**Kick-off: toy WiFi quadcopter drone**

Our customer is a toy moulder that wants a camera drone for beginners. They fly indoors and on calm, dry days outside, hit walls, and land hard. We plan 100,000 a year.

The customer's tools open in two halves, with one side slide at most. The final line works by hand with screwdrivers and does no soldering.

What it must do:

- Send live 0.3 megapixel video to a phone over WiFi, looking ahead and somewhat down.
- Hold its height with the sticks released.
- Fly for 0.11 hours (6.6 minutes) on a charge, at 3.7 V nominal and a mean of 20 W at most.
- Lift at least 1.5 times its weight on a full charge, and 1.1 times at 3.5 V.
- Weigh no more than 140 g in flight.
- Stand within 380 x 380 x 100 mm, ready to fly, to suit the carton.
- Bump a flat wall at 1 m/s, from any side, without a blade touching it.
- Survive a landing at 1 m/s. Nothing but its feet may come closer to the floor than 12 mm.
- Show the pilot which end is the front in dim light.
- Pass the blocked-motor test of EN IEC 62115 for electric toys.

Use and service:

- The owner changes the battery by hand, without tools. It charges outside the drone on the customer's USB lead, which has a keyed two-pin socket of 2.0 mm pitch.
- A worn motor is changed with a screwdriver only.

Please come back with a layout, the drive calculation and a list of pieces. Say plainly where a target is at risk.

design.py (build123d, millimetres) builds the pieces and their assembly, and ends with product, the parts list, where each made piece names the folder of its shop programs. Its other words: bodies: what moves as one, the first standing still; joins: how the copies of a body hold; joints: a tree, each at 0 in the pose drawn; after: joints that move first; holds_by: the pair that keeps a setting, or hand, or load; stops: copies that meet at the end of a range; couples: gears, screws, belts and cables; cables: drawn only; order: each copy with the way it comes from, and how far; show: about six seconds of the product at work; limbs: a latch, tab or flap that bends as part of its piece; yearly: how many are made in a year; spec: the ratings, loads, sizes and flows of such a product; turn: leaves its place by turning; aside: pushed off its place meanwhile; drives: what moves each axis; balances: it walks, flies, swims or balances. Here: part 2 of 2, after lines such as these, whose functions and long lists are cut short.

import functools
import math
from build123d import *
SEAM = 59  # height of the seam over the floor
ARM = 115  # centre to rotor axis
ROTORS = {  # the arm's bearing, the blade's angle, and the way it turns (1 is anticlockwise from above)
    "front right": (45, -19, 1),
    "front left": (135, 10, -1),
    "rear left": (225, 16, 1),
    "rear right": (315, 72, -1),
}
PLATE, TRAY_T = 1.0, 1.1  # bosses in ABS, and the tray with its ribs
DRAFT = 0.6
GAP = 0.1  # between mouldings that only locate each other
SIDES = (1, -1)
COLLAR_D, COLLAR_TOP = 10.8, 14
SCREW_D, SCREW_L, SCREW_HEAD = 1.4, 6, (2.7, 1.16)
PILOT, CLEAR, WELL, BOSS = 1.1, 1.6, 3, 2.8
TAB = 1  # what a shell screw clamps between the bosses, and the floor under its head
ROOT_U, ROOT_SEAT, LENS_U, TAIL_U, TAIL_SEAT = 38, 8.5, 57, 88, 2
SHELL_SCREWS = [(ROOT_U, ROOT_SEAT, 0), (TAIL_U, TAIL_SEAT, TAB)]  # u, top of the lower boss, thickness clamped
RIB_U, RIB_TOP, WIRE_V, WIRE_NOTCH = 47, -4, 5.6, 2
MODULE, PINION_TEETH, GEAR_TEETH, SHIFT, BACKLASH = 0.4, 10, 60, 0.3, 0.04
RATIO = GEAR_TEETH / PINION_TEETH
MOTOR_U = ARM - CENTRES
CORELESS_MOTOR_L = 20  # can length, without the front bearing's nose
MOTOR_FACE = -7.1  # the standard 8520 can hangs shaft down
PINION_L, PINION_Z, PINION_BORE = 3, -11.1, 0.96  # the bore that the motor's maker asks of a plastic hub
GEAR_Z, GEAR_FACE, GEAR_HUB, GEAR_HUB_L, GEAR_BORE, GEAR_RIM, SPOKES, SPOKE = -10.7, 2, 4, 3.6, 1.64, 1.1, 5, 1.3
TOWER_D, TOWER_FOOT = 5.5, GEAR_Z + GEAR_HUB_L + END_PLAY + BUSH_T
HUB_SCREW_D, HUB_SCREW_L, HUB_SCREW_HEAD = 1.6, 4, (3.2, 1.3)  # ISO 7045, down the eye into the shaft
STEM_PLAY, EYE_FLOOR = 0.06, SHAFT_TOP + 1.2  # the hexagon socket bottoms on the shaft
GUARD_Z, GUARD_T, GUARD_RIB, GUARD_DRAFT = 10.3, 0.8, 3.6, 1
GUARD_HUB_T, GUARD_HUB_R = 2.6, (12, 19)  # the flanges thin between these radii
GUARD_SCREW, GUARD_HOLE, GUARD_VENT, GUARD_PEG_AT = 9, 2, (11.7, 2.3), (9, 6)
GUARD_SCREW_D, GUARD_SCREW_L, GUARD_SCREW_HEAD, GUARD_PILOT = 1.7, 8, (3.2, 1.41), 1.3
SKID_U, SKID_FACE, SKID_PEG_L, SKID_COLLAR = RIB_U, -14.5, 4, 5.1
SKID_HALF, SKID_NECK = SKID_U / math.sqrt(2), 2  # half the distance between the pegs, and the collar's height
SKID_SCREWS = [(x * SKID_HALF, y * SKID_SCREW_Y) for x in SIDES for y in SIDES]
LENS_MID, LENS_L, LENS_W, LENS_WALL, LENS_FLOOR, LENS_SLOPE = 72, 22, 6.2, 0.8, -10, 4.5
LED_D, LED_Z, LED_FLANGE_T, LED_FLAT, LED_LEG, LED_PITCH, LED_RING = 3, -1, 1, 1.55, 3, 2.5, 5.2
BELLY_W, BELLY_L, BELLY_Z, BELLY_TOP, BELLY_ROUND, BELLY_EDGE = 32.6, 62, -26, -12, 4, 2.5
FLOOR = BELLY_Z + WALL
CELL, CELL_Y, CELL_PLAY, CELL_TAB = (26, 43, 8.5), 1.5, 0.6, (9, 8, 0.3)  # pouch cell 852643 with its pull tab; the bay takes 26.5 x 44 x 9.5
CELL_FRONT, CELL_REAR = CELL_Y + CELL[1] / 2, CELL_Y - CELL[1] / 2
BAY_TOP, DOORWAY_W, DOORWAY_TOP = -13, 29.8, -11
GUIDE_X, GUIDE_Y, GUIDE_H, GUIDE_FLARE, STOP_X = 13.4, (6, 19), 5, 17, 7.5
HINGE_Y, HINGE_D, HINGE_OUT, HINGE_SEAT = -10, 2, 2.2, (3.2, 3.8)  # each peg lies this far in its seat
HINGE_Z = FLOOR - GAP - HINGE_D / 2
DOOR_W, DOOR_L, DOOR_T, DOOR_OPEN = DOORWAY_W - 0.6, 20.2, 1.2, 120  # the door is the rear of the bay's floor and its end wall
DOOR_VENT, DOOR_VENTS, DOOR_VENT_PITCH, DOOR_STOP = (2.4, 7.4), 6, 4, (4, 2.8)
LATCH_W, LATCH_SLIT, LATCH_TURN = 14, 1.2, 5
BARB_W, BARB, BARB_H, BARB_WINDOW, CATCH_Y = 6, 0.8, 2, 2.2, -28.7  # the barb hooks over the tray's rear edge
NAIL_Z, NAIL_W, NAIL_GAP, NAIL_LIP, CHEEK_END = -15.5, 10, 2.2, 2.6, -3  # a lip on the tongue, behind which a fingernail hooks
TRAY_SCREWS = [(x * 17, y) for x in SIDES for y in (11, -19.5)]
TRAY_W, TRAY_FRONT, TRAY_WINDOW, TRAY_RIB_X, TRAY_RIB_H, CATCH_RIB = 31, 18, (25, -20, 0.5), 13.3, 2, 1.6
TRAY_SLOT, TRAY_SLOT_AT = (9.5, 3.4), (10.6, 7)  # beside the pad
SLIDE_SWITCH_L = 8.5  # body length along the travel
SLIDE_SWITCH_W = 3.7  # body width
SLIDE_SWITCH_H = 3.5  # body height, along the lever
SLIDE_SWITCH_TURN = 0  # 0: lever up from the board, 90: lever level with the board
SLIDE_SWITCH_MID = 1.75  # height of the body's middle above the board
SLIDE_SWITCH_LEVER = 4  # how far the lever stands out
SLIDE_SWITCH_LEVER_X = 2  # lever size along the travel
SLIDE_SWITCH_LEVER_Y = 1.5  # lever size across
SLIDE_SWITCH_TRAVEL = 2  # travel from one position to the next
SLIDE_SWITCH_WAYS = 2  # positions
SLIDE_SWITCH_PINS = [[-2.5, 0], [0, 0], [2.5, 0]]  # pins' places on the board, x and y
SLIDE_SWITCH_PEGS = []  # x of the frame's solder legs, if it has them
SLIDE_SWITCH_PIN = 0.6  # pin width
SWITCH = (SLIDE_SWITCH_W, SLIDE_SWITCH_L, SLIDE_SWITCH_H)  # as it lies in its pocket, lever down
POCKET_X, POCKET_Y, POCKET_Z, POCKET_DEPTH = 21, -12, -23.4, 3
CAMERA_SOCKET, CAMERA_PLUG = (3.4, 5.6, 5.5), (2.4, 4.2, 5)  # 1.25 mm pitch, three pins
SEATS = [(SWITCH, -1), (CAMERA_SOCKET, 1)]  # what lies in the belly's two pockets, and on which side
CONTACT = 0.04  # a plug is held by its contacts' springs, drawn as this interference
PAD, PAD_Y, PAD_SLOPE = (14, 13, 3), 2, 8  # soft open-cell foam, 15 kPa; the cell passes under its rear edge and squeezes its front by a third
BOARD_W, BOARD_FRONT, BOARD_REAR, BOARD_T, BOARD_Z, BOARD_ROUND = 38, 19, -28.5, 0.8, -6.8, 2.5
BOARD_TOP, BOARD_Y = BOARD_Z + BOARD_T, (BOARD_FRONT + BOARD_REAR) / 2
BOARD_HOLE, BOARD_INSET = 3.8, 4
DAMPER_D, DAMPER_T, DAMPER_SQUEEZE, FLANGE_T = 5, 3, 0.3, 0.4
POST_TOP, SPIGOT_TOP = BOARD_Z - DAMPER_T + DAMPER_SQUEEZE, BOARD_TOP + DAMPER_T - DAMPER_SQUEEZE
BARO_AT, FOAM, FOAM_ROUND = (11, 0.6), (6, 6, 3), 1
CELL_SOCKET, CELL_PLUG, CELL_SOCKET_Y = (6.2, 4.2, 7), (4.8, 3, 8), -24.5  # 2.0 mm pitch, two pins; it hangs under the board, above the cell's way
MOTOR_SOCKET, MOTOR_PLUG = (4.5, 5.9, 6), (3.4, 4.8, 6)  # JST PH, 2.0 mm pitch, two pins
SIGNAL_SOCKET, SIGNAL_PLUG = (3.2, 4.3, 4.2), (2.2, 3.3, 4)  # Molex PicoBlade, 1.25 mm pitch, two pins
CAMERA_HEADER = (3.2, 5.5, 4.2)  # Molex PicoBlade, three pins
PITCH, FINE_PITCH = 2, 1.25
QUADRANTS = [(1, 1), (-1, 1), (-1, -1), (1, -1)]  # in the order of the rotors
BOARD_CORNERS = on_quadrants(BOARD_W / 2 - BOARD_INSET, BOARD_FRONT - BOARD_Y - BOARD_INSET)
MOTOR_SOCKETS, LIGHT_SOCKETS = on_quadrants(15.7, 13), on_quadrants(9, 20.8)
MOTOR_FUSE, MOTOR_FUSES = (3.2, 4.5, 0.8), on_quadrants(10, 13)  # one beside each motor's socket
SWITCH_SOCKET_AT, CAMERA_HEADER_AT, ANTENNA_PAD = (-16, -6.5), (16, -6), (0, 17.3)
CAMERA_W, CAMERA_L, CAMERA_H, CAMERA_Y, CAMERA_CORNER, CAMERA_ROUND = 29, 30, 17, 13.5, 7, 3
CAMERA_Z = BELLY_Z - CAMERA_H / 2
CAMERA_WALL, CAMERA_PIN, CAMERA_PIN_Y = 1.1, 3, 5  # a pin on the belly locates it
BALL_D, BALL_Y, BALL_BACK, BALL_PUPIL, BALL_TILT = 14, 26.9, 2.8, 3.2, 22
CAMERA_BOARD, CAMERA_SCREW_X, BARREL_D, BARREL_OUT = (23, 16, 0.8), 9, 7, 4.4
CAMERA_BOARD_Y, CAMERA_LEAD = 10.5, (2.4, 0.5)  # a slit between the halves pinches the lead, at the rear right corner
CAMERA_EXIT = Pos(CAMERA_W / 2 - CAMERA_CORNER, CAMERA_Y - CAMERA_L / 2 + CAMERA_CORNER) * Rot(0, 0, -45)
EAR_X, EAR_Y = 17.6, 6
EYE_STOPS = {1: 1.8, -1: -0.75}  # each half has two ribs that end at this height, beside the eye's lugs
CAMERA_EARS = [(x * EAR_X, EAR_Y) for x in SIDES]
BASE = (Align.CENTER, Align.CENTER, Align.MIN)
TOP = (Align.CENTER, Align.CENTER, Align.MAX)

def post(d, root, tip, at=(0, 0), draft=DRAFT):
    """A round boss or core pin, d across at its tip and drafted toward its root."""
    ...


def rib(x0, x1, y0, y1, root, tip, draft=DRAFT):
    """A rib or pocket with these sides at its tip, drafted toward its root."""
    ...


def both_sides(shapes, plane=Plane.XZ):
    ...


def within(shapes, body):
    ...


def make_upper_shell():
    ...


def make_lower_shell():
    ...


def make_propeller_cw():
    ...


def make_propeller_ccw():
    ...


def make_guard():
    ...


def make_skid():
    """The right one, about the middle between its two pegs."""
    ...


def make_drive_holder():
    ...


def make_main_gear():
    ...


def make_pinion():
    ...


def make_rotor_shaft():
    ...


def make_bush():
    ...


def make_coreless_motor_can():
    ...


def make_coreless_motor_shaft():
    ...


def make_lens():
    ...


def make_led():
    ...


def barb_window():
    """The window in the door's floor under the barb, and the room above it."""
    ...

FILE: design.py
def door_room():
    """The room inside the door, and the slits that free its tongue."""
    face, floor, top = DOOR_T - DOOR_L, HINGE_D / 2, BAY_TOP + TRAY_T + GAP + BARB_H - HINGE_Z
    slit = rib(LATCH_W / 2, LATCH_W / 2 + LATCH_SLIT, -DOOR_L - 1, face + 1, top, floor)
    return [rib(DOOR_T - DOOR_W / 2, DOOR_W / 2 - DOOR_T, face, 1, top, floor), *both_sides([slit], Plane.YZ)]


def make_battery_door():
    """About its hinge: a scoop with a sprung tongue in its end wall, which a fingernail draws back; the same pull swings it open."""
    floor, waist, top = HINGE_D / 2, NAIL_Z - HINGE_Z, BAY_TOP - HINGE_Z
    face, hook, tip = DOOR_T - DOOR_L, top + TRAY_T + GAP, CATCH_Y + BARB - HINGE_Y
    with BuildPart() as door:
        with BuildSketch(Plane.XY.offset(waist), mode=Mode.PRIVATE) as plan:  # widest here, where the mould parts
            with Locations((0, 1)):
                Rectangle(DOOR_W + 2 * GAP, DOOR_L + GAP + 1, align=(Align.CENTER, Align.MAX))
        for end in (floor - DOOR_T, hook + BARB_H):
            extrude(plan.sketch, amount=abs(end - waist), dir=(0, 0, end - waist), taper=DRAFT)
        with BuildSketch(Plane.YZ):  # the cheeks slope down to the hinge
            Polygon((face + 0.1, DOOR_L), (face + 0.3, waist), (CHEEK_END, floor), (0, floor), (0, -floor), (2, -floor), (2, DOOR_L), align=None)
        extrude(amount=DOOR_W, both=True, mode=Mode.SUBTRACT)
        add(door_room(), mode=Mode.SUBTRACT)
        add(both_sides([rib(LATCH_W / 2 + 0.5, DOOR_W, -DOOR_L - 1, 0, DOOR_L, top, 0)], Plane.YZ), mode=Mode.SUBTRACT)  # these edges shut against the tray
        with BuildSketch(Plane.YZ):  # barb, with its lead-in on top
            Polygon((face - 0.5, floor), (face + 0.3, floor), (face + 0.3, hook), (tip, hook), (tip, hook + 0.4), (face - 0.2, hook + BARB_H), (face - 0.5, hook + BARB_H), align=None)
        extrude(amount=BARB_W / 2, both=True)
        add(barb_window(), mode=Mode.SUBTRACT)
        lip = -DOOR_L - NAIL_GAP
        with BuildSketch(Plane.YZ):
            Polygon((0.3 - DOOR_L, waist), (lip - DOOR_T, waist), (lip - DOOR_T, waist - NAIL_LIP), (lip, waist - NAIL_LIP), (lip, waist - DOOR_T), (0.3 - DOOR_L, waist - DOOR_T), align=None)
        extrude(amount=NAIL_W / 2, both=True)
        stop = CELL_REAR - CELL_PLAY - HINGE_Y
        add(both_sides([rib(STOP_X - DOOR_STOP[0] / 2, STOP_X + DOOR_STOP[0] / 2, stop - DOOR_T, stop, floor, floor + DOOR_STOP[1])], Plane.YZ))  # keep the cell in
        with BuildSketch():
            with Locations((0, (stop - floor) / 2)):
                with GridLocations(DOOR_VENT_PITCH, 0, DOOR_VENTS, 1):
                    SlotOverall(DOOR_VENT[1], DOOR_VENT[0], rotation=90)
        extrude(amount=floor, both=True, mode=Mode.SUBTRACT)
        Cylinder(HINGE_D / 2, DOORWAY_W + 2 * HINGE_OUT, rotation=(0, 90, 0))
        chamfer([edge for end in (0, -1) for edge in door.faces().sort_by(Axis.X)[end].edges()], 0.3)
    return door.part


def pad_seat(inset=0.0):
    """The wedge under the tray that the cell's pad is stuck to; with inset, the hollow above it."""
    length, slope = PAD[1] + 0.5, math.tan(math.radians(PAD_SLOPE))
    block = rib(inset - PAD[0] / 2 - 0.5, PAD[0] / 2 + 0.5 - inset, PAD_Y, PAD_Y + length - inset, BAY_TOP + TRAY_T / 2 + inset, BAY_TOP - length * slope)
    return block.split(Plane((0, PAD_Y, BAY_TOP + inset), z_dir=(0, slope, 1)))


@functools.cache
def make_board_tray():
    rear, finger, top = HINGE_Y - DOOR_L - 0.6, POCKET_X - 0.6, BAY_TOP + TRAY_T
    with BuildPart() as tray:
        with BuildSketch(Plane.XY.offset(BAY_TOP)):
            with Locations((0, (rear + TRAY_FRONT) / 2)):
                RectangleRounded(TRAY_W, TRAY_FRONT - rear, 1.5)
            with Locations((0, POCKET_Y)):
                RectangleRounded(2 * finger + 0.2, 7, 1)
            with Locations(*TRAY_SCREWS, *BOARD_CORNERS):
                Circle(DAMPER_D / 2 + 0.3)
            with Locations((0, (TRAY_WINDOW[1] + TRAY_WINDOW[2]) / 2)):
                RectangleRounded(TRAY_WINDOW[0], TRAY_WINDOW[2] - TRAY_WINDOW[1], 2, mode=Mode.SUBTRACT)
            with Locations(*[(side * TRAY_SLOT_AT[0], TRAY_SLOT_AT[1]) for side in SIDES]):
                SlotOverall(*TRAY_SLOT, rotation=90, mode=Mode.SUBTRACT)
            with Locations((0, CELL_SOCKET_Y)):
                RectangleRounded(CELL_SOCKET[0] + 1.2, CELL_SOCKET[1] + 1.2, 0.5, mode=Mode.SUBTRACT)
            with Locations((0, CATCH_Y)):
                Rectangle(LATCH_W + 2, 4, align=(Align.CENTER, Align.MAX), mode=Mode.SUBTRACT)
            with Locations(*TRAY_SCREWS):
                Circle(CLEAR / 2, mode=Mode.SUBTRACT)
        extrude(amount=TRAY_T)
        add(both_sides([rib(TRAY_RIB_X, TRAY_RIB_X + TRAY_T, BOARD_CORNERS[-1][1], BOARD_CORNERS[0][1], top, top + TRAY_RIB_H)], Plane.YZ))
        add(rib(-TRAY_RIB_X, TRAY_RIB_X, CATCH_Y + 0.05, CATCH_Y + 0.05 + TRAY_T, BAY_TOP, BAY_TOP - CATCH_RIB))  # stiffens the door's catch
        add([post(DAMPER_D + 0.2, top, POST_TOP, at) for at in BOARD_CORNERS])
        add([post(BOSS - GAP, POST_TOP, SPIGOT_TOP, at) for at in BOARD_CORNERS])
        add(pad_seat())
        for size, way in SEATS:  # fingers that take the push on the switch and on the camera's socket
            add(rib(way * finger, way * (finger - TRAY_T), POCKET_Y - 2.5, POCKET_Y + 2.5, BAY_TOP, POCKET_Z + size[2] + GAP))
        leg = rib(DOORWAY_W / 2 + 0.1, DOORWAY_W / 2 + HINGE_OUT, HINGE_Y - 0.6, HINGE_Y + 0.6, BAY_TOP, HINGE_Z + HINGE_D / 2 + GAP)
        add(both_sides([leg], Plane.YZ))  # keep the door's pegs in their seats
        add([post(DAMPER_D + 0.2 - 2 * PLATE, BAY_TOP, POST_TOP - PLATE, at) for at in BOARD_CORNERS], mode=Mode.SUBTRACT)
        add([pad_seat(TRAY_T), *(post(PILOT, BAY_TOP, SPIGOT_TOP, at, 0) for at in BOARD_CORNERS)], mode=Mode.SUBTRACT)
    return tray.part


def make_main_board():
    with BuildPart() as board:
        with BuildSketch():
            with Locations((0, BOARD_Y)):
                RectangleRounded(BOARD_W, BOARD_FRONT - BOARD_REAR, BOARD_ROUND)
            with Locations(*BOARD_CORNERS):
                Circle(BOARD_HOLE / 2, mode=Mode.SUBTRACT)
        extrude(amount=BOARD_T)
    return board.part


def make_damping_ring():
    """Soft silicone, 20 Shore A; its neck goes half way into the board's hole."""
    with BuildPart() as ring:
        Cylinder(DAMPER_D / 2, DAMPER_T, align=BASE)
        fillet(ring.edges().group_by(Axis.Z)[0], 0.5)
        Cylinder(BOARD_HOLE / 2, DAMPER_T + (BOARD_T - DAMPER_SQUEEZE) / 2, align=BASE)
        Hole(BOSS / 2)
    return ring.part


def foam(size):
    with BuildPart() as pad:
        with BuildSketch():
            RectangleRounded(size[0], size[1], FOAM_ROUND)
        extrude(amount=size[2])
    return pad.part


def make_barometer_foam():
    return foam(FOAM)


def make_cell_pad():
    return foam(PAD)


def make_cell():
    with BuildPart() as cell:
        Box(*CELL, align=BASE)
        fillet(cell.edges().filter_by(Axis.Y), 2)
        fillet(cell.faces().filter_by(Axis.Y).edges(), 0.8)
        with Locations((0, -CELL[1] / 2, 1)):
            Box(*CELL_TAB, align=(Align.CENTER, Align.MAX, Align.MIN))
    return cell.part


def socket(size, plug):
    """A socket that opens downward, with a key for its plug's notch."""
    with BuildPart() as body:
        Box(*size, align=BASE)
        Box(plug[0] - CONTACT, plug[1] - CONTACT, plug[2] / 2, align=BASE, mode=Mode.SUBTRACT)
        with Locations((plug[0] / 2, plug[1] / 2)):
            Box(0.8, 0.8, plug[2] / 2, align=(Align.MAX, Align.MAX, Align.MIN))
    return body.part


def keyed_plug(size):
    with BuildPart() as body:
        Box(*size)
        with Locations((size[0] / 2, size[1] / 2)):
            Box(0.85, 0.85, size[2], align=(Align.MAX, Align.MAX, Align.CENTER), mode=Mode.SUBTRACT)
    return body.part


def make_cell_socket():
    return socket(CELL_SOCKET, CELL_PLUG)


def make_cell_plug():
    return keyed_plug(CELL_PLUG)


def make_camera_socket():
    return socket(CAMERA_SOCKET, CAMERA_PLUG)


def make_camera_plug():
    return keyed_plug(CAMERA_PLUG)


def make_camera_header():
    return socket(CAMERA_HEADER, CAMERA_PLUG)


def make_motor_socket():
    return socket(MOTOR_SOCKET, MOTOR_PLUG)


def make_motor_plug():
    return keyed_plug(MOTOR_PLUG)


def make_motor_fuse():
    with BuildPart() as fuse:
        Box(*MOTOR_FUSE, align=BASE)
    return fuse.part


def make_signal_socket():
    return socket(SIGNAL_SOCKET, SIGNAL_PLUG)


def make_signal_plug():
    return keyed_plug(SIGNAL_PLUG)


def make_slide_switch_body():
    run = SLIDE_SWITCH_TRAVEL * (SLIDE_SWITCH_WAYS - 1)
    with BuildPart() as body:
        with Locations(Location((0, 0, SLIDE_SWITCH_MID), (SLIDE_SWITCH_TURN, 0, 0))):
            Box(SLIDE_SWITCH_L - 0.4, SLIDE_SWITCH_W - 0.4, SLIDE_SWITCH_H)  # base
            with Locations((0, 0, 0.4)):
                Box(SLIDE_SWITCH_L, SLIDE_SWITCH_W, SLIDE_SWITCH_H - 0.8)  # steel frame folded round it
            with Locations((0, 0, SLIDE_SWITCH_H / 2)):
                Box(SLIDE_SWITCH_LEVER_X + run + 0.2, SLIDE_SWITCH_LEVER_Y + 0.2, 2, mode=Mode.SUBTRACT)
        with Locations(*[(x, y, -1.2) for x, y in SLIDE_SWITCH_PINS]):
            Box(SLIDE_SWITCH_PIN, 0.4, 4)
        for x in SLIDE_SWITCH_PEGS:
            with Locations((x, 0, -1)):
                Box(0.3, 1.1, 4)
    return body.part


def make_slide_switch_lever():
    with BuildPart() as lever:
        with Locations(Location((-SLIDE_SWITCH_TRAVEL * (SLIDE_SWITCH_WAYS - 1) / 2, 0, SLIDE_SWITCH_MID), (SLIDE_SWITCH_TURN, 0, 0))):
            with Locations((0, 0, SLIDE_SWITCH_H / 2 - 0.95)):
                Box(SLIDE_SWITCH_LEVER_X, SLIDE_SWITCH_LEVER_Y, SLIDE_SWITCH_LEVER + 0.95, align=(Align.CENTER, Align.CENTER, Align.MIN))
    return lever.part


def pan_screw(d, length, head, point=0.8):
    """point: how long the tip's cone is, in diameters."""
    with BuildPart() as screw:
        with BuildSketch(Plane.XZ):
            Polygon((0, -length), (d * (1 - point) / 2, -length), (d / 2, point * d - length), (d / 2, 0), (head[0] / 2, 0), (head[0] / 2, head[1]), (0, head[1]), align=None)
        revolve(axis=Axis.Z)
        fillet(screw.edges().group_by(Axis.Z)[-1], head[1] / 2)
        with Locations((0, 0, head[1])):
            for angle in (0, 90):
                Box(0.55 * head[0], 0.3, head[1], rotation=(0, 0, angle), mode=Mode.SUBTRACT)  # cross recess
    return screw.part


def make_screw():
    return pan_screw(SCREW_D, SCREW_L, SCREW_HEAD)


def make_guard_screw():
    return pan_screw(GUARD_SCREW_D, GUARD_SCREW_L, GUARD_SCREW_HEAD)


def make_propeller_screw():
    return pan_screw(HUB_SCREW_D, HUB_SCREW_L, HUB_SCREW_HEAD, 0.15)


def make_board_screw():
    with BuildPart() as screw:
        add(make_screw())
        Cylinder(DAMPER_D / 2, FLANGE_T, align=BASE)
    return screw.part


# ================================================================ camera, about its seam
def camera_half(side, wall=0.0):
    with BuildPart() as half:
        with BuildSketch():
            with Locations((0, CAMERA_Y)):
                RectangleRounded(CAMERA_W - 2 * wall, CAMERA_L - 2 * wall, CAMERA_CORNER - wall)
        extrude(amount=side * (CAMERA_H / 2 - wall), taper=2)
        fillet(half.faces().sort_by(Axis.Z)[-1 if side > 0 else 0].edges(), CAMERA_ROUND - wall)
    return half.solid()


def camera_openings():
    """The eye's opening and the lead's notch, which both halves share."""
    eye = Solid.make_cylinder(BALL_D / 2 + GAP, 8, Plane((0, BALL_Y - 4, 0), z_dir=(0, 1, 0)))
    width, height = CAMERA_LEAD
    lead = rib(CAMERA_CORNER - 2, CAMERA_CORNER + 1, -width / 2, width / 2, -height / 2, height / 2, 0).moved(CAMERA_EXIT)
    return [eye, lead]


def eye_stops(side):
    x = BALL_D / 2 + 0.3
    stops = both_sides([rib(x, x + CAMERA_WALL, BALL_Y - BALL_BACK, BALL_Y + 2, side * CAMERA_H / 2, EYE_STOPS[side])], Plane.YZ)
    return within(stops, camera_half(side, CAMERA_WALL / 2))


def camera_wells():
    return both_sides([post(WELL, -CAMERA_H / 2 - 1, -CAMERA_BOARD[2] / 2 - TAB, (CAMERA_SCREW_X, CAMERA_BOARD_Y))], Plane.YZ)


@functools.cache
def make_camera_top():
    top, face = CAMERA_H / 2, CAMERA_BOARD[2] / 2
    with BuildPart() as lid:
        add(camera_half(1))
        ear = [post(WELL + 2 * PLATE, 0, top, (EAR_X, EAR_Y)), rib(CAMERA_W / 2 - 4, EAR_X, EAR_Y - PLATE, EAR_Y + PLATE, 0, top)]
        add(both_sides(ear, Plane.YZ))
        add(camera_half(1, CAMERA_WALL), mode=Mode.SUBTRACT)
        add(eye_stops(1))
        add(both_sides([post(BOSS, top - CAMERA_WALL / 2, face, (CAMERA_SCREW_X, CAMERA_BOARD_Y))], Plane.YZ))
        holes = [post(PILOT, face, top - CAMERA_WALL, (CAMERA_SCREW_X, CAMERA_BOARD_Y), 0), post(WELL, 0, top - TAB, (EAR_X, EAR_Y)), post(CLEAR, 0, top, (EAR_X, EAR_Y), 0)]
        add([*both_sides(holes, Plane.YZ), *camera_openings(), post(CAMERA_PIN + 2 * GAP, top - 2, top, (0, CAMERA_PIN_Y), 0)], mode=Mode.SUBTRACT)
    return lid.part


@functools.cache
def make_camera_bottom():
    at, face = (CAMERA_SCREW_X, CAMERA_BOARD_Y), -CAMERA_BOARD[2] / 2
    with BuildPart() as tub:
        add(camera_half(-1))
        add(camera_half(-1, CAMERA_WALL), mode=Mode.SUBTRACT)
        add(eye_stops(-1))
        add(within(both_sides([post(WELL + 2 * PLATE, -CAMERA_H / 2, face, at)], Plane.YZ), camera_half(-1, CAMERA_WALL / 2)))
        add([*camera_wells(), *both_sides([post(CLEAR, -3, 0, at, 0)], Plane.YZ), *camera_openings()], mode=Mode.SUBTRACT)
        with Locations(*[(x, CAMERA_BOARD_Y, -CAMERA_H / 2) for x in (-3.6, 0, 3.6)]):
            Box(1.4, 12, 3, mode=Mode.SUBTRACT)  # vents
    return tub.part


LOOK = Pos(0, BALL_Y) * Rot(-90 - BALL_TILT, 0, 0)  # the eye's place: +z is the line of sight


def make_camera_eye():
    r, hollow = BALL_D / 2, BALL_D / 2 - 1.3
    with BuildPart() as eye:
        Sphere(r)
        split(bisect_by=Plane.XY.offset(-BALL_BACK))
        Box(BALL_D + 2.4, 1.4, BALL_BACK, align=TOP)  # lugs that stand behind the housing's front
        Sphere(hollow, arc_size1=0, align=BASE, mode=Mode.SUBTRACT)
        Cylinder(hollow, BALL_BACK, align=TOP, mode=Mode.SUBTRACT)
        add(post(BARREL_D + 2 * (PLATE + GAP), BARREL_OUT, 1.4))  # centres it on the lens barrel
        add([post(BARREL_D + 2 * GAP, 0, BARREL_OUT), post(BALL_PUPIL, 3, r, draft=0)], mode=Mode.SUBTRACT)
    return eye.part


def make_camera_module():
    with BuildPart() as module:
        with Locations((0, CAMERA_BOARD_Y)):
            Box(*CAMERA_BOARD)
            with GridLocations(2 * CAMERA_SCREW_X, 0, 2, 1):
                Hole(CLEAR / 2)
            Box(12, 12, 2.4, align=BASE)  # WiFi shield
        with Locations(LOOK * Pos(0, 0, -BALL_BACK - 0.5)):
            Cylinder(BARREL_D / 2, BALL_BACK + 0.5 + BARREL_OUT, align=BASE)
            Box(8, 8, 4, align=TOP)  # sensor block
        with Locations((0, CAMERA_BOARD_Y + CAMERA_BOARD[1] / 2 + 1)):
            Box(7, 6, CAMERA_BOARD[2])  # its ribbon and stiffener
    return module.part


# ================================================================ assembly
def at_seam(x=0, y=0, z=0):
    return Pos(x, y, SEAM + z)


def on_arm(name, u=0, z=0, v=0):
    return Rot(0, 0, ROTORS[name][0]) * at_seam(u, v, z)


def on_rotor(name):
    return Pos(on_arm(name, ARM).position) * Rot(0, 0, ROTORS[name][1])


def on_board(at, socket_size, turn=0):
    """The mouth of a socket that stands on the main board."""
    return at_seam(*at, BOARD_TOP + socket_size[2]) * Rot(0, 0, turn) * FLIP


FLIP = Rot(180, 0, 0)
CELL_PLUG_Z = BOARD_Z - CELL_SOCKET[2]
# Each socket is turned with its footprint, so that all motors' plugs are pinned alike, and all lights' plugs too.
MOTOR_MOUTHS = [on_board(at, MOTOR_SOCKET, 0 if sy > 0 else 180) for at, (_, sy) in zip(MOTOR_SOCKETS, QUADRANTS)]
SIGNAL_MOUTHS = [*(on_board(at, SIGNAL_SOCKET, 90 * sx) for at, (sx, _) in zip(LIGHT_SOCKETS, QUADRANTS)), on_board(SWITCH_SOCKET_AT, SIGNAL_SOCKET)]
CAMERA_MOUTH = on_board(CAMERA_HEADER_AT, CAMERA_HEADER)
SWITCH_PLACE = at_seam(-POCKET_X, POCKET_Y, POCKET_Z + SLIDE_SWITCH_H) * Rot(0, 0, 90) * FLIP

if __name__ == "__main__":
    cw, ccw, guard, skid, lens, led = make_propeller_cw(), make_propeller_ccw(), make_guard(), make_skid(), make_lens(), make_led()
    holder, gear, pinion, shaft, bush = make_drive_holder(), make_main_gear(), make_pinion(), make_rotor_shaft(), make_bush()
    motor, motor_shaft, ring, camera_plug = make_coreless_motor_can(), make_coreless_motor_shaft(), make_damping_ring(), make_camera_plug()
    screw, guard_screw, propeller_screw, board_screw = make_screw(), make_guard_screw(), make_propeller_screw(), make_board_screw()
    motor_socket, motor_plug, signal_socket, signal_plug = make_motor_socket(), make_motor_plug(), make_signal_socket(), make_signal_plug()
    fuse = make_motor_fuse()
    assembly = Compound(children=[
        at_seam() * make_lower_shell(),  # Lower shell-1
        at_seam() * make_upper_shell(),  # Upper shell-1
        *[on_arm(name, ARM) * holder for name in ROTORS],  # Drive holder
        *[on_arm(name, ARM, COLLAR_TOP) * bush for name in ROTORS],  # Bush
        *[on_arm(name, ARM, TOWER_FOOT) * FLIP * bush for name in ROTORS],  # Bush
        *[on_arm(name, MOTOR_U, MOTOR_FACE) * FLIP * motor for name in ROTORS],  # Motor
        *[on_arm(name, MOTOR_U, MOTOR_FACE) * FLIP * motor_shaft for name in ROTORS],  # Motor shaft
        *[on_arm(name, MOTOR_U, PINION_Z) * pinion for name in ROTORS],  # Pinion
        *[on_arm(name, ARM, GEAR_Z) * Rot(0, 0, 180 / GEAR_TEETH) * gear for name in ROTORS],  # Main gear
        *[on_rotor(name) * shaft for name in ROTORS],  # Rotor shaft
        *[on_rotor(name) * ccw for name in ROTORS if ROTORS[name][2] > 0],  # Propeller CCW
        *[on_rotor(name) * cw for name in ROTORS if ROTORS[name][2] < 0],  # Propeller CW
        *[on_arm(name, ARM, EYE_FLOOR) * propeller_screw for name in ROTORS],  # Propeller screw
        *[on_arm(name, ARM) * guard for name in ROTORS],  # Guard
        *[on_arm(name, ARM + GUARD_SCREW, GUARD_Z + GUARD_HUB_T) * guard_screw for name in ROTORS],  # Guard screw
        *[Rot(0, 0, angle) * at_seam(SKID_HALF, 0, SKID_FACE) * skid for angle in (0, 180)],  # Skid
        *[at_seam(x, y, SKID_FACE - SKID_NECK) * FLIP * screw for x, y in SKID_SCREWS],  # Skid screw
        *[on_arm(name, LENS_MID) * lens for name in ROTORS if "front" in name],  # Front lens
        *[on_arm(name, LENS_MID) * lens for name in ROTORS if "rear" in name],  # Rear lens
        *[on_arm(name, LENS_MID, LED_Z) * led for name in ROTORS],  # LED
        *[on_arm(name, u, seat - TAB) * FLIP * screw for name in ROTORS for u, seat, _ in SHELL_SCREWS],  # Shell screw
        at_seam(0, HINGE_Y, HINGE_Z) * make_battery_door(),  # Battery door-1
        at_seam(0, CELL_Y, FLOOR) * make_cell(),  # Cell-1
        at_seam(0, PAD_Y, BAY_TOP) * Rot(-PAD_SLOPE, 0, 0) * Pos(0, PAD[1] / 2, -PAD[2]) * make_cell_pad(),  # Cell pad-1
        at_seam() * make_board_tray(),  # Board tray-1
        *[at_seam(x, y, BAY_TOP + TRAY_T) * screw for x, y in TRAY_SCREWS],  # Tray screw
        at_seam(0, CELL_SOCKET_Y, CELL_PLUG_Z) * make_cell_socket(),  # Cell socket-1
        at_seam(0, CELL_SOCKET_Y, CELL_PLUG_Z) * make_cell_plug(),  # Cell plug-1
        *[at_seam(x, y, POST_TOP - DAMPER_SQUEEZE / 2) * ring for x, y in BOARD_CORNERS],  # Damping ring
        *[at_seam(x, y, SPIGOT_TOP + DAMPER_SQUEEZE / 2) * FLIP * ring for x, y in BOARD_CORNERS],  # Damping ring
        at_seam(0, 0, BOARD_Z) * make_main_board(),  # Main board-1
        *[at_seam(x, y, SPIGOT_TOP) * board_screw for x, y in BOARD_CORNERS],  # Board screw
        *[mouth * motor_socket for mouth in MOTOR_MOUTHS],  # Motor socket
        *[mouth * motor_plug for mouth in MOTOR_MOUTHS],  # Motor plug
        *[at_seam(x, y, BOARD_TOP) * fuse for x, y in MOTOR_FUSES],  # Motor fuse
        *[mouth * signal_socket for mouth in SIGNAL_MOUTHS],  # Signal socket
        *[mouth * signal_plug for mouth in SIGNAL_MOUTHS],  # Signal plug
        CAMERA_MOUTH * make_camera_header(),  # Camera header-1
        at_seam(*BARO_AT, BOARD_TOP) * make_barometer_foam(),  # Barometer foam-1
        SWITCH_PLACE * make_slide_switch_body(),  # Power switch-1
        SWITCH_PLACE * make_slide_switch_lever(),  # Switch lever-1
        at_seam(POCKET_X, POCKET_Y, POCKET_Z) * make_camera_socket(),  # Camera socket-1
        at_seam(POCKET_X, POCKET_Y, POCKET_Z) * camera_plug,  # Camera plug-1
        CAMERA_MOUTH * camera_plug,  # Camera plug-2
        at_seam(z=CAMERA_Z) * make_camera_top(),  # Camera top-1
        at_seam(z=CAMERA_Z) * make_camera_bottom(),  # Camera bottom-1
        at_seam(z=CAMERA_Z) * make_camera_module(),  # Camera module-1
        at_seam(z=CAMERA_Z) * LOOK * make_camera_eye(),  # Camera eye-1
        *[at_seam(x * CAMERA_SCREW_X, CAMERA_BOARD_Y, CAMERA_Z - CAMERA_BOARD[2] / 2 - TAB) * FLIP * screw for x in SIDES],  # Camera screw
        *[at_seam(x, y, BELLY_Z - TAB) * FLIP * screw for x, y in CAMERA_EARS],  # Camera screw
    ])


# ================================================================ wiring
# Rails:  VCELL 3.7 V, from the cell (16 A) and its protection board through the plug (9 A) to J1 and the main switches Q6 (15 A) and Q7 (4 A).
#         VBAT 3.7 V, 4 A in hover and 8 A at most, from Q6: the motors.
#         VSW 3.7 V, 0.35 A, from Q7: lights, camera, regulator and the cell's voltage divider.
#         +3V0, 60 mA, from regulator U5: controller U1, motion sensor U2, barometer U3 and radio U4 with its antenna wire.
# Motors: one pair each from the sockets M1 to M4 (2 A), switched on the low side by Q1 to Q4 (5 A) with flyback diodes; 1.5 A at full throttle.
#         A blocked one would draw 7 A, so each has a shunt on an analogue input: U1 chops it at 2 A, and stops all four after 0.3 s of that.
#         Should U1 hang, the resettable fuses F1 to F4 trip at 2.8 A. Each lies between its diode and pin 1, and so carries all its motor's current.
#         A motor's hand is named from its shaft end. It hangs shaft down and the mesh reverses it, so it has its propeller's hand: clockwise
#         motors (red plus, blue) go front left and rear right, anticlockwise ones (white plus, black) front right and rear left. Plus is pin 1.
# Lights: one pair each from the sockets D5 to D8, switched by Q5; black goes from pin 1 to the cathode, at the LED's flat.
# Camera: VSW, ground and a shutter line from J2, through its socket in the belly.
# Stop:   the power switch, on socket SW1, holds Q6 and Q7 on; switched off, it takes the supply from the motors and from all else.
WIRE_D, MOTOR_WIRE_D, POWER_D = 0.6, 0.8, 1.4
UP, DOWN = (0, 0, 1), (0, 0, -1)


def wire(d, colour, way):
    """A lead through points (x, y, height over the seam), each with its direction."""
    return {"d": d, "finish": f"{colour} plastic", "through": [["frame", [x, y, SEAM + z], list(direction)] for (x, y, z), direction in way]}


def plug_top(socket_size, plug):
    return BOARD_TOP + socket_size[2] + plug[2] / 2


def arm_wires(name):
    """The motor's pair along one side of the arm's bosses, and the light's pair along the other."""
    number, turn = list(ROTORS).index(name), ROTORS[name][2]
    sx, sy = QUADRANTS[number]
    mirrored = lambda u, v, z: (sx * (u - v) / math.sqrt(2), sy * (u + v) / math.sqrt(2), z)
    on = lambda u, v, z, du=1, dv=0, dz=0: (mirrored(u, v, z), mirrored(du, dv, dz))
    wires, notch, cap, bend = [], RIB_TOP - 1.4, MOTOR_FACE + CORELESS_MOTOR_L - 0.5, 3 * MOTOR_WIRE_D + 0.05
    for k, colour in enumerate(("white", "black") if turn > 0 else ("red", "blue")):
        (x, y), v, lead = MOTOR_SOCKETS[number], -WIRE_V + 0.45 - 0.9 * k, -1 - k
        wires.append(wire(MOTOR_WIRE_D, colour, [
            ((x, y + sy * PITCH * (0.5 - k), plug_top(MOTOR_SOCKET, MOTOR_PLUG)), UP), on(32, v, 7, 1, 0, -0.4), on(RIB_U, v, notch), on(LENS_MID, v, -2), on(TAIL_U, v + 0.9, 0.5, 1, 0, 0.3),
            on(MOTOR_U - 0.5 - 2 * bend, lead, cap, 0, 0, 1), on(MOTOR_U - 0.5 - bend, lead, cap + bend), on(MOTOR_U - 0.5, lead, cap, 0, 0, -1)]))
    for k, colour in enumerate(("red", "black")):
        (x, y), v, leg = LIGHT_SOCKETS[number], WIRE_V - 0.4 + 0.8 * k, sx * sy * LED_PITCH * (k - 0.5)
        over = k if sx * sy < 0 else 0  # where the LED's flat faces away from the pair, the black lead crosses over the red
        wires.append(wire(WIRE_D, colour, [
            ((x + sx * FINE_PITCH * (0.5 - k), y, plug_top(SIGNAL_SOCKET, SIGNAL_PLUG)), UP), on(32, v + 1.5, 4, 1, -0.2, -0.4), on(RIB_U, v, notch), on(LENS_U, v - 0.6, over - 1, 1, 0, 0.6),
            on(LENS_MID - 3.5, leg + 0.3, LED_Z + 7.4 + over, 1, -0.3), on(LENS_MID, leg, LED_Z + LED_FLANGE_T + LED_LEG, 0, 0, -1)]))
    return wires

def body_wires():
    wires, bend, tail = [], 3 * POWER_D + 0.2, CELL_PLUG_Z - CELL_PLUG[2] / 2
    for side, colour in zip(SIDES, ("black", "red")):  # the cell's own leads, slack enough to draw its plug while it lies in the bay
        pin, corner = side * PITCH / 2, side * (CELL[0] / 2 - 1.6)
        wires.append(wire(POWER_D, colour, [((pin, CELL_SOCKET_Y, tail), DOWN), ((pin + side * bend, CELL_SOCKET_Y, tail - bend), (side, 0, 0)),
                                            ((corner - side * bend, CELL_SOCKET_Y, tail - bend), (side, 0, 0)), ((corner, CELL_REAR, tail - bend), (0, 1, 0))]))
    (x, y), top = SWITCH_SOCKET_AT, plug_top(SIGNAL_SOCKET, SIGNAL_PLUG)
    for k in range(2):
        pin = y + FINE_PITCH * (k - 0.5)
        wires.append(wire(WIRE_D, "white", [((-POCKET_X, POCKET_Y + 2.5 * k, POCKET_Z + SWITCH[2] + 3.2), UP), ((x - 7, pin, top), UP),
                                            ((x - 3.5, pin, top + 3.5), (1, 0, 0)), ((x, pin, top), DOWN)]))
    (x, y), top = CAMERA_HEADER_AT, plug_top(CAMERA_HEADER, CAMERA_PLUG)
    for k, colour in zip((-1, 0, 1), ("red", "black", "yellow")):
        pin, end = POCKET_Y + FINE_PITCH * k, y + FINE_PITCH * k
        wires.append(wire(WIRE_D, colour, [((POCKET_X, pin, POCKET_Z + CAMERA_SOCKET[2]), UP), ((x + 7, end, top), UP), ((x + 3.5, end, top + 3.5), (-1, 0, 0)), ((x, end, top), DOWN)]))
        through = lambda r: (((CAMERA_EXIT * Pos(r, 0.7 * k)).position + Vector(0, 0, CAMERA_Z)), (-1, 1, 0))
        wires.append(wire(WIRE_D, colour, [((POCKET_X, pin, POCKET_Z - CAMERA_PLUG[2] / 2), DOWN), ((POCKET_X - 1, pin + 6, CAMERA_Z + 1), (-0.5, 1, -0.3)),
                                           through(CAMERA_CORNER + 1), through(CAMERA_CORNER - 3)]))
    wires.append(wire(WIRE_D, "grey", [((*ANTENNA_PAD, BOARD_TOP), UP), ((-4, 23, 2), (-0.6, 1, 0.3)), ((-17, 33, 4), (-1, 0.7, 0))]))  # antenna, a quarter wave with a free end
    return wires


# ================================================================ product
def copies(piece, count=4):
    return [f"{piece}-{k + 1}" for k in range(count)]


def made(folder, material, finish):
    return {"folder": folder, "material": material, "finish": finish}


def bought(name, material, finish, grams):
    return {"bought": name, "material": material, "finish": finish, "grams": grams}


def put(names, way=UP, travel=30):
    return {"put": names if isinstance(names, list) else [names], "from": list(way), "travel": travel}


def drive_steps(k):
    return [
        {"group": f"motor {k}", "steps": [{"put": [f"Motor-{k}", f"Motor shaft-{k}"]}, put(f"Pinion-{k}", DOWN, 8)]},
        {"group": f"drive {k}", "steps": [{"put": [f"Drive holder-{k}"]}, put(f"Bush-{k}", UP, 6), put(f"Bush-{k + 4}", DOWN, 6), put(f"@motor {k}", UP, 30),
                                          put(f"Rotor shaft-{k}", UP, 40), put(f"Main gear-{k}", DOWN, 8)]},
    ]


WHITE, SHELL_WHITE = "#eef2f6 plastic", "#dfe2f0 plastic"
MOTOR = "coreless motor 8.5 x 20, shaft 1, 3.7 V, 46000 rpm"
SLIDE_SWITCH = "slide switch SPDT, 8.5 x 3.7, 2 mm travel, lever 4"
PINNED = "nylon, with tinned brass pins"
SCREW = {"bought": f"TAPPING {SCREW_D}x{SCREW_L}", "finish": "blackened steel"}
NUMBER = {name: k + 1 for k, name in enumerate(ROTORS)}
PROPELLER = dict(zip(ROTORS, ("Propeller CCW-1", "Propeller CW-1", "Propeller CCW-2", "Propeller CW-2")))
LENSES = [*copies("Front lens", 2), *copies("Rear lens", 2)]
PLUGS = [*zip(copies("Motor plug"), copies("Motor socket")), *zip(copies("Signal plug", 5), copies("Signal socket", 5)), ("Camera plug-2", "Camera header-1")]
BOARD_SOCKETS = [socket for _, socket in PLUGS]
HINGE = [0, HINGE_Y, SEAM + HINGE_Z]
DOOR_ASIDE = dict.fromkeys(("Battery door-1", "latch"), [0, 0, -DOOR_L])  # it stands open
TOP_SPEED = 5540 * 6  # degrees a second, on a fresh cell

product = {
    "name": "Toy WiFi quadcopter drone",
    "yearly": 100000,
    "pieces": {
        "Lower shell": made("lower_shell", "PP", SHELL_WHITE),
        "Upper shell": made("upper_shell", "PP", SHELL_WHITE),
        "Drive holder": made("drive_holder", "PA6", "black plastic"),
        "Pinion": made("pinion", "PA6", "white plastic"),
        "Main gear": made("main_gear", "acetal (POM)", "white plastic"),
        "Rotor shaft": made("rotor_shaft", "cold-heading steel C10C", "blackened steel"),
        "Propeller CCW": made("propeller_ccw", "PP", WHITE),
        "Propeller CW": made("propeller_cw", "PP", WHITE),
        "Guard": made("guard", "PP", WHITE),
        "Skid": made("skid", "PP", WHITE),
        "Front lens": made("lens", "PS", "#d8362c plastic"),
        "Rear lens": made("lens", "PS", "#2fb98a plastic"),
        "Battery door": made("battery_door", "ABS", SHELL_WHITE),
        "Board tray": made("board_tray", "ABS", SHELL_WHITE),
        "Main board": made("main_board", "FR4", "green"),
        "Damping ring": made("damping_ring", "silicone", "grey rubber"),
        "Barometer foam": made("barometer_foam", "foam", "black foam"),
        "Cell pad": made("cell_pad", "foam", "black foam"),
        "Camera top": made("camera_top", "ABS", WHITE),
        "Camera bottom": made("camera_bottom", "ABS", WHITE),
        "Camera eye": made("camera_eye", "ABS", WHITE),
        "Motor": bought(MOTOR, "steel, nickel plated", "nickel", 5.47),
        "Motor shaft": bought(MOTOR, "stainless steel", "steel", 0.18),
        "Bush": bought("flanged sintered bush 2 x 4 x 2, flange 5 x 0.5", "sintered bronze, oil-soaked", "bronze", 0.15),
        "LED": bought("LED 3 mm white, 3 V 10 mA, legs cropped", "epoxy", "clear", 0.1),
        "Cell": bought("lithium polymer pouch cell 852643, 3.7 V, 650 mAh, 25 C, with protection board, thermistor and pull tab", "foil pouch, lithium polymer", "silver foil", 16.5),
        "Cell plug": bought("keyed plug, 2 pins, 2.0 mm pitch, 9 A", "nylon", "white plastic", 0.15),
        "Cell socket": bought("keyed board socket, 2 pins, 2.0 mm pitch, 9 A", PINNED, "white plastic", 0.2),
        "Motor plug": bought("keyed plug JST PHR-2, 2.0 mm pitch, 2 A", "nylon", "white plastic", 0.08),
        "Motor socket": bought("keyed board socket JST B2B-PH-K, 2.0 mm pitch, 2 A", PINNED, "white plastic", 0.12),
        "Motor fuse": bought("resettable fuse, size 1812, 6 V, holds 1.6 A, trips at 2.8 A, 0.1 ohm at most", "circuit board", "black plastic", 0.04),
        "Signal plug": bought("keyed plug Molex 51021-0200, 1.25 mm pitch, 1 A", "nylon", "white plastic", 0.03),
        "Signal socket": bought("keyed board socket Molex 53047-0210, 1.25 mm pitch, 1 A", PINNED, "white plastic", 0.05),
        "Camera header": bought("keyed board socket Molex 53047-0310, 1.25 mm pitch, 1 A", PINNED, "white plastic", 0.07),
        "Camera plug": bought("keyed plug, 3 pins, 1.25 mm pitch, 1 A", "nylon", "white plastic", 0.06),
        "Camera socket": bought("keyed wire socket, 3 pins, 1.25 mm pitch, 1 A", "nylon", "white plastic", 0.1),
        "Camera module": bought("WiFi camera module 0.3 MP with lens and antenna, 3.7 V 0.9 W", "circuit board", "black plastic", 2.4),
        "Power switch": bought(SLIDE_SWITCH, "zinc steel", "zinc steel", 0.24),
        "Switch lever": bought(SLIDE_SWITCH, "pom", "black plastic", 0.04),
        "Propeller screw": {"bought": f"ISO7045 M{HUB_SCREW_D}x{HUB_SCREW_L}", "finish": "blackened steel"},  # with a locking patch
        "Guard screw": {"bought": f"TAPPING {GUARD_SCREW_D}x{GUARD_SCREW_L}", "finish": "blackened steel"},
        "Board screw": {**bought(f"washer-head tapping screw {SCREW_D} x {SCREW_L}, flange {DAMPER_D}", "steel", "blackened steel", 0.15),
                        "threads": [{"male": True, "d": SCREW_D, "pitch": -0.63, "from": [0, 0, 0], "to": [0, 0, -SCREW_L]}]},
        **{name: SCREW for name in ("Shell screw", "Skid screw", "Tray screw", "Camera screw")},
    },
    "bodies": {
        "frame": ["Lower shell-1"],
        **{name: [PROPELLER[name], f"Rotor shaft-{k}", f"Main gear-{k}", f"Propeller screw-{k}"] for name, k in NUMBER.items()},
        **{f"{name} motor": [f"Motor shaft-{k}", f"Pinion-{k}"] for name, k in NUMBER.items()},
        "door": ["Battery door-1"],
        "switch": ["Switch lever-1"],
    },
    "joins": [
        *[[f"{a}-{k + more}", f"{b}-{k}", "press"] for k in NUMBER.values()
          for a, b, more in (("Bush", "Drive holder", 0), ("Bush", "Drive holder", 4), ("Motor", "Drive holder", 0), ("Pinion", "Motor shaft", 0), ("Main gear", "Rotor shaft", 0))],
        *[[part, "Main board-1", "solder"] for part in (*BOARD_SOCKETS, *copies("Motor fuse"), "Cell socket-1")],
        # The plugs are held by their contacts, and part by hand
        *[[plug, socket, "press"] for plug, socket in (*PLUGS, ("Cell plug-1", "Cell socket-1"), ("Camera plug-1", "Camera socket-1"))],
        ["Barometer foam-1", "Main board-1", "glue"],  # only its edge is stuck down, so that the sensor's port stays free
        ["Cell pad-1", "Board tray-1", "glue"],
    ],
    "joints": [
        *[{"name": name, "type": "hinge", "on": "frame", "moves": name, "at": on_arm(name, ARM).position, "axis": UP} for name in ROTORS],
        *[{"name": f"{name} motor", "type": "hinge", "on": "frame", "moves": f"{name} motor", "at": on_arm(name, MOTOR_U).position, "axis": UP} for name in ROTORS],
        {"name": "door", "type": "hinge", "on": "frame", "moves": "door", "at": HINGE, "axis": [1, 0, 0], "range": [0, DOOR_OPEN],
         "after": {"latch": LATCH_TURN}, "holds_by": ["Battery door-1", "Board tray-1"]},
        {"name": "switch", "type": "slide", "on": "frame", "moves": "switch", "at": [-POCKET_X, POCKET_Y, SEAM + POCKET_Z], "axis": [0, 1, 0], "range": [0, SLIDE_SWITCH_TRAVEL],
         "holds_by": ["Switch lever-1", "Power switch-1"]},
    ],
    "limbs": [{"name": "latch", "of": "Battery door-1", "at": [0, HINGE_Y - DOOR_L + DOOR_T / 2, SEAM + FLOOR], "axis": [1, 0, 0], "range": [0, LATCH_TURN],
               "box": [[-(LATCH_W + LATCH_SLIT) / 2, -DOOR_L - 4, HINGE_D / 2 + GAP], [(LATCH_W + LATCH_SLIT) / 2, 3 - DOOR_L, BAY_TOP - HINGE_Z + 4]]}],
    "stops": [{"joint": "door", "at": 0, "between": ["Battery door-1", "Board tray-1"]}, {"joint": "door", "at": DOOR_OPEN, "between": ["Battery door-1", "Camera bottom-1"]}],
    "couples": [{"follows": f"{name} motor", "drive": name, "ratio": -RATIO, "between": [f"Pinion-{k}", f"Main gear-{k}"]} for name, k in NUMBER.items()],
    # A motor has 0.6 ohm and gives 0.75 mN m an ampere above an idle current of 0.12 A; the mesh passes nine tenths. Rated is 1.5 A, peak the 2 A limit.
    # A rotor lifts 0.46 N at 5250 rpm, of which arm and guard take 8 %, so 122 g hover at 4400 rpm. At full throttle, behind 0.07 ohm in the cell
    # and 0.17 in each motor's line with its fuse, the four lift 1.56 times the weight on a full cell, 1.29 times at 3.7 V and 1.18 times at 3.5 V.
    "drives": [{"joint": name, "by": [f"Motor-{k}", f"Motor shaft-{k}"], "rated": 0.0057, "peak": 0.0075, "speed": TOP_SPEED} for name, k in NUMBER.items()],
    "balances": True,
    "cables": [*(lead for name in ROTORS for lead in arm_wires(name)), *body_wires()],
    "order": [
        {"put": ["Lower shell-1"]},
        *[{"group": f"light {k + 1}", "steps": [{"put": [lens]}, put(f"LED-{k + 1}", UP, 8)]} for k, lens in enumerate(LENSES)],
        *[put(f"@light {k}", UP, 15) for k in NUMBER.values()],
        put(["Power switch-1", "Switch lever-1"]),
        put("Camera socket-1"),
        {**put("Battery door-1", UP, 60), "turn": {"at": HINGE, "axis": [1, 0, 0], "angle": 90}},  # it goes in hanging open
        *[step for k in NUMBER.values() for step in (*drive_steps(k), put(f"@drive {k}", UP, 20))],
        {"group": "tray", "steps": [{"put": ["Board tray-1"]}, put("Cell pad-1", DOWN, 8)]},
        put("@tray"),
        put(copies("Tray screw")),
        put(copies("Damping ring")),
        {"group": "board", "steps": [{"put": ["Main board-1"]}, put([*BOARD_SOCKETS, *copies("Motor fuse")], UP, 8), put("Cell socket-1", DOWN, 8), put("Barometer foam-1", UP, 8)]},
        put("@board"),
        put(copies("Damping ring", 8)[4:]),
        put(copies("Board screw")),
        put([plug for plug, _ in PLUGS], UP, 10),  # each hangs on its lead
        put("Upper shell-1", UP, 40),
        put(copies("Shell screw", 8), DOWN, 40),
        {"group": "lens unit", "steps": [{"put": ["Camera module-1"]}, put("Camera eye-1", Vector(0, 1).rotate(Axis.X, -BALL_TILT), 12)]},
        {"group": "camera", "steps": [{"put": ["Camera top-1"]}, put("@lens unit", DOWN, 15), put("Camera bottom-1", DOWN, 15), put(copies("Camera screw", 2), DOWN, 15)]},
        put("@camera", DOWN, 15),
        put(["Camera screw-3", "Camera screw-4"], DOWN, 20),
        put("Camera plug-1", DOWN, 8),  # it hangs on the camera's lead from the start
        put(copies("Skid", 2), DOWN, 10),
        put(copies("Skid screw"), DOWN, 10),
        put(copies("Guard"), UP, 10),
        put(copies("Guard screw"), UP, 10),
        put(list(PROPELLER.values()), UP, 15),
        put(copies("Propeller screw"), UP, 12),
        {**put("Cell-1", (0, -1, 0), 65), "aside": DOOR_ASIDE},
        {**put("Cell plug-1", DOWN, 5), "aside": DOOR_ASIDE},
    ],
    "show": [
        {"move": {"switch": SLIDE_SWITCH_TRAVEL}, "seconds": 0.5},
        {"light": True, "seconds": 0.5},
        {"move": {name: 720 * turn for name, (_, _, turn) in ROTORS.items()}, "seconds": 2},
        {"move": {name: 3600 * turn for name, (_, _, turn) in ROTORS.items()}, "seconds": 3, "steady": True},
    ],
    "spec": {"grams": 106, "size": [340, 340, 90], "volts": 3.7, "watts": 20, "run_hours": 0.11},
}
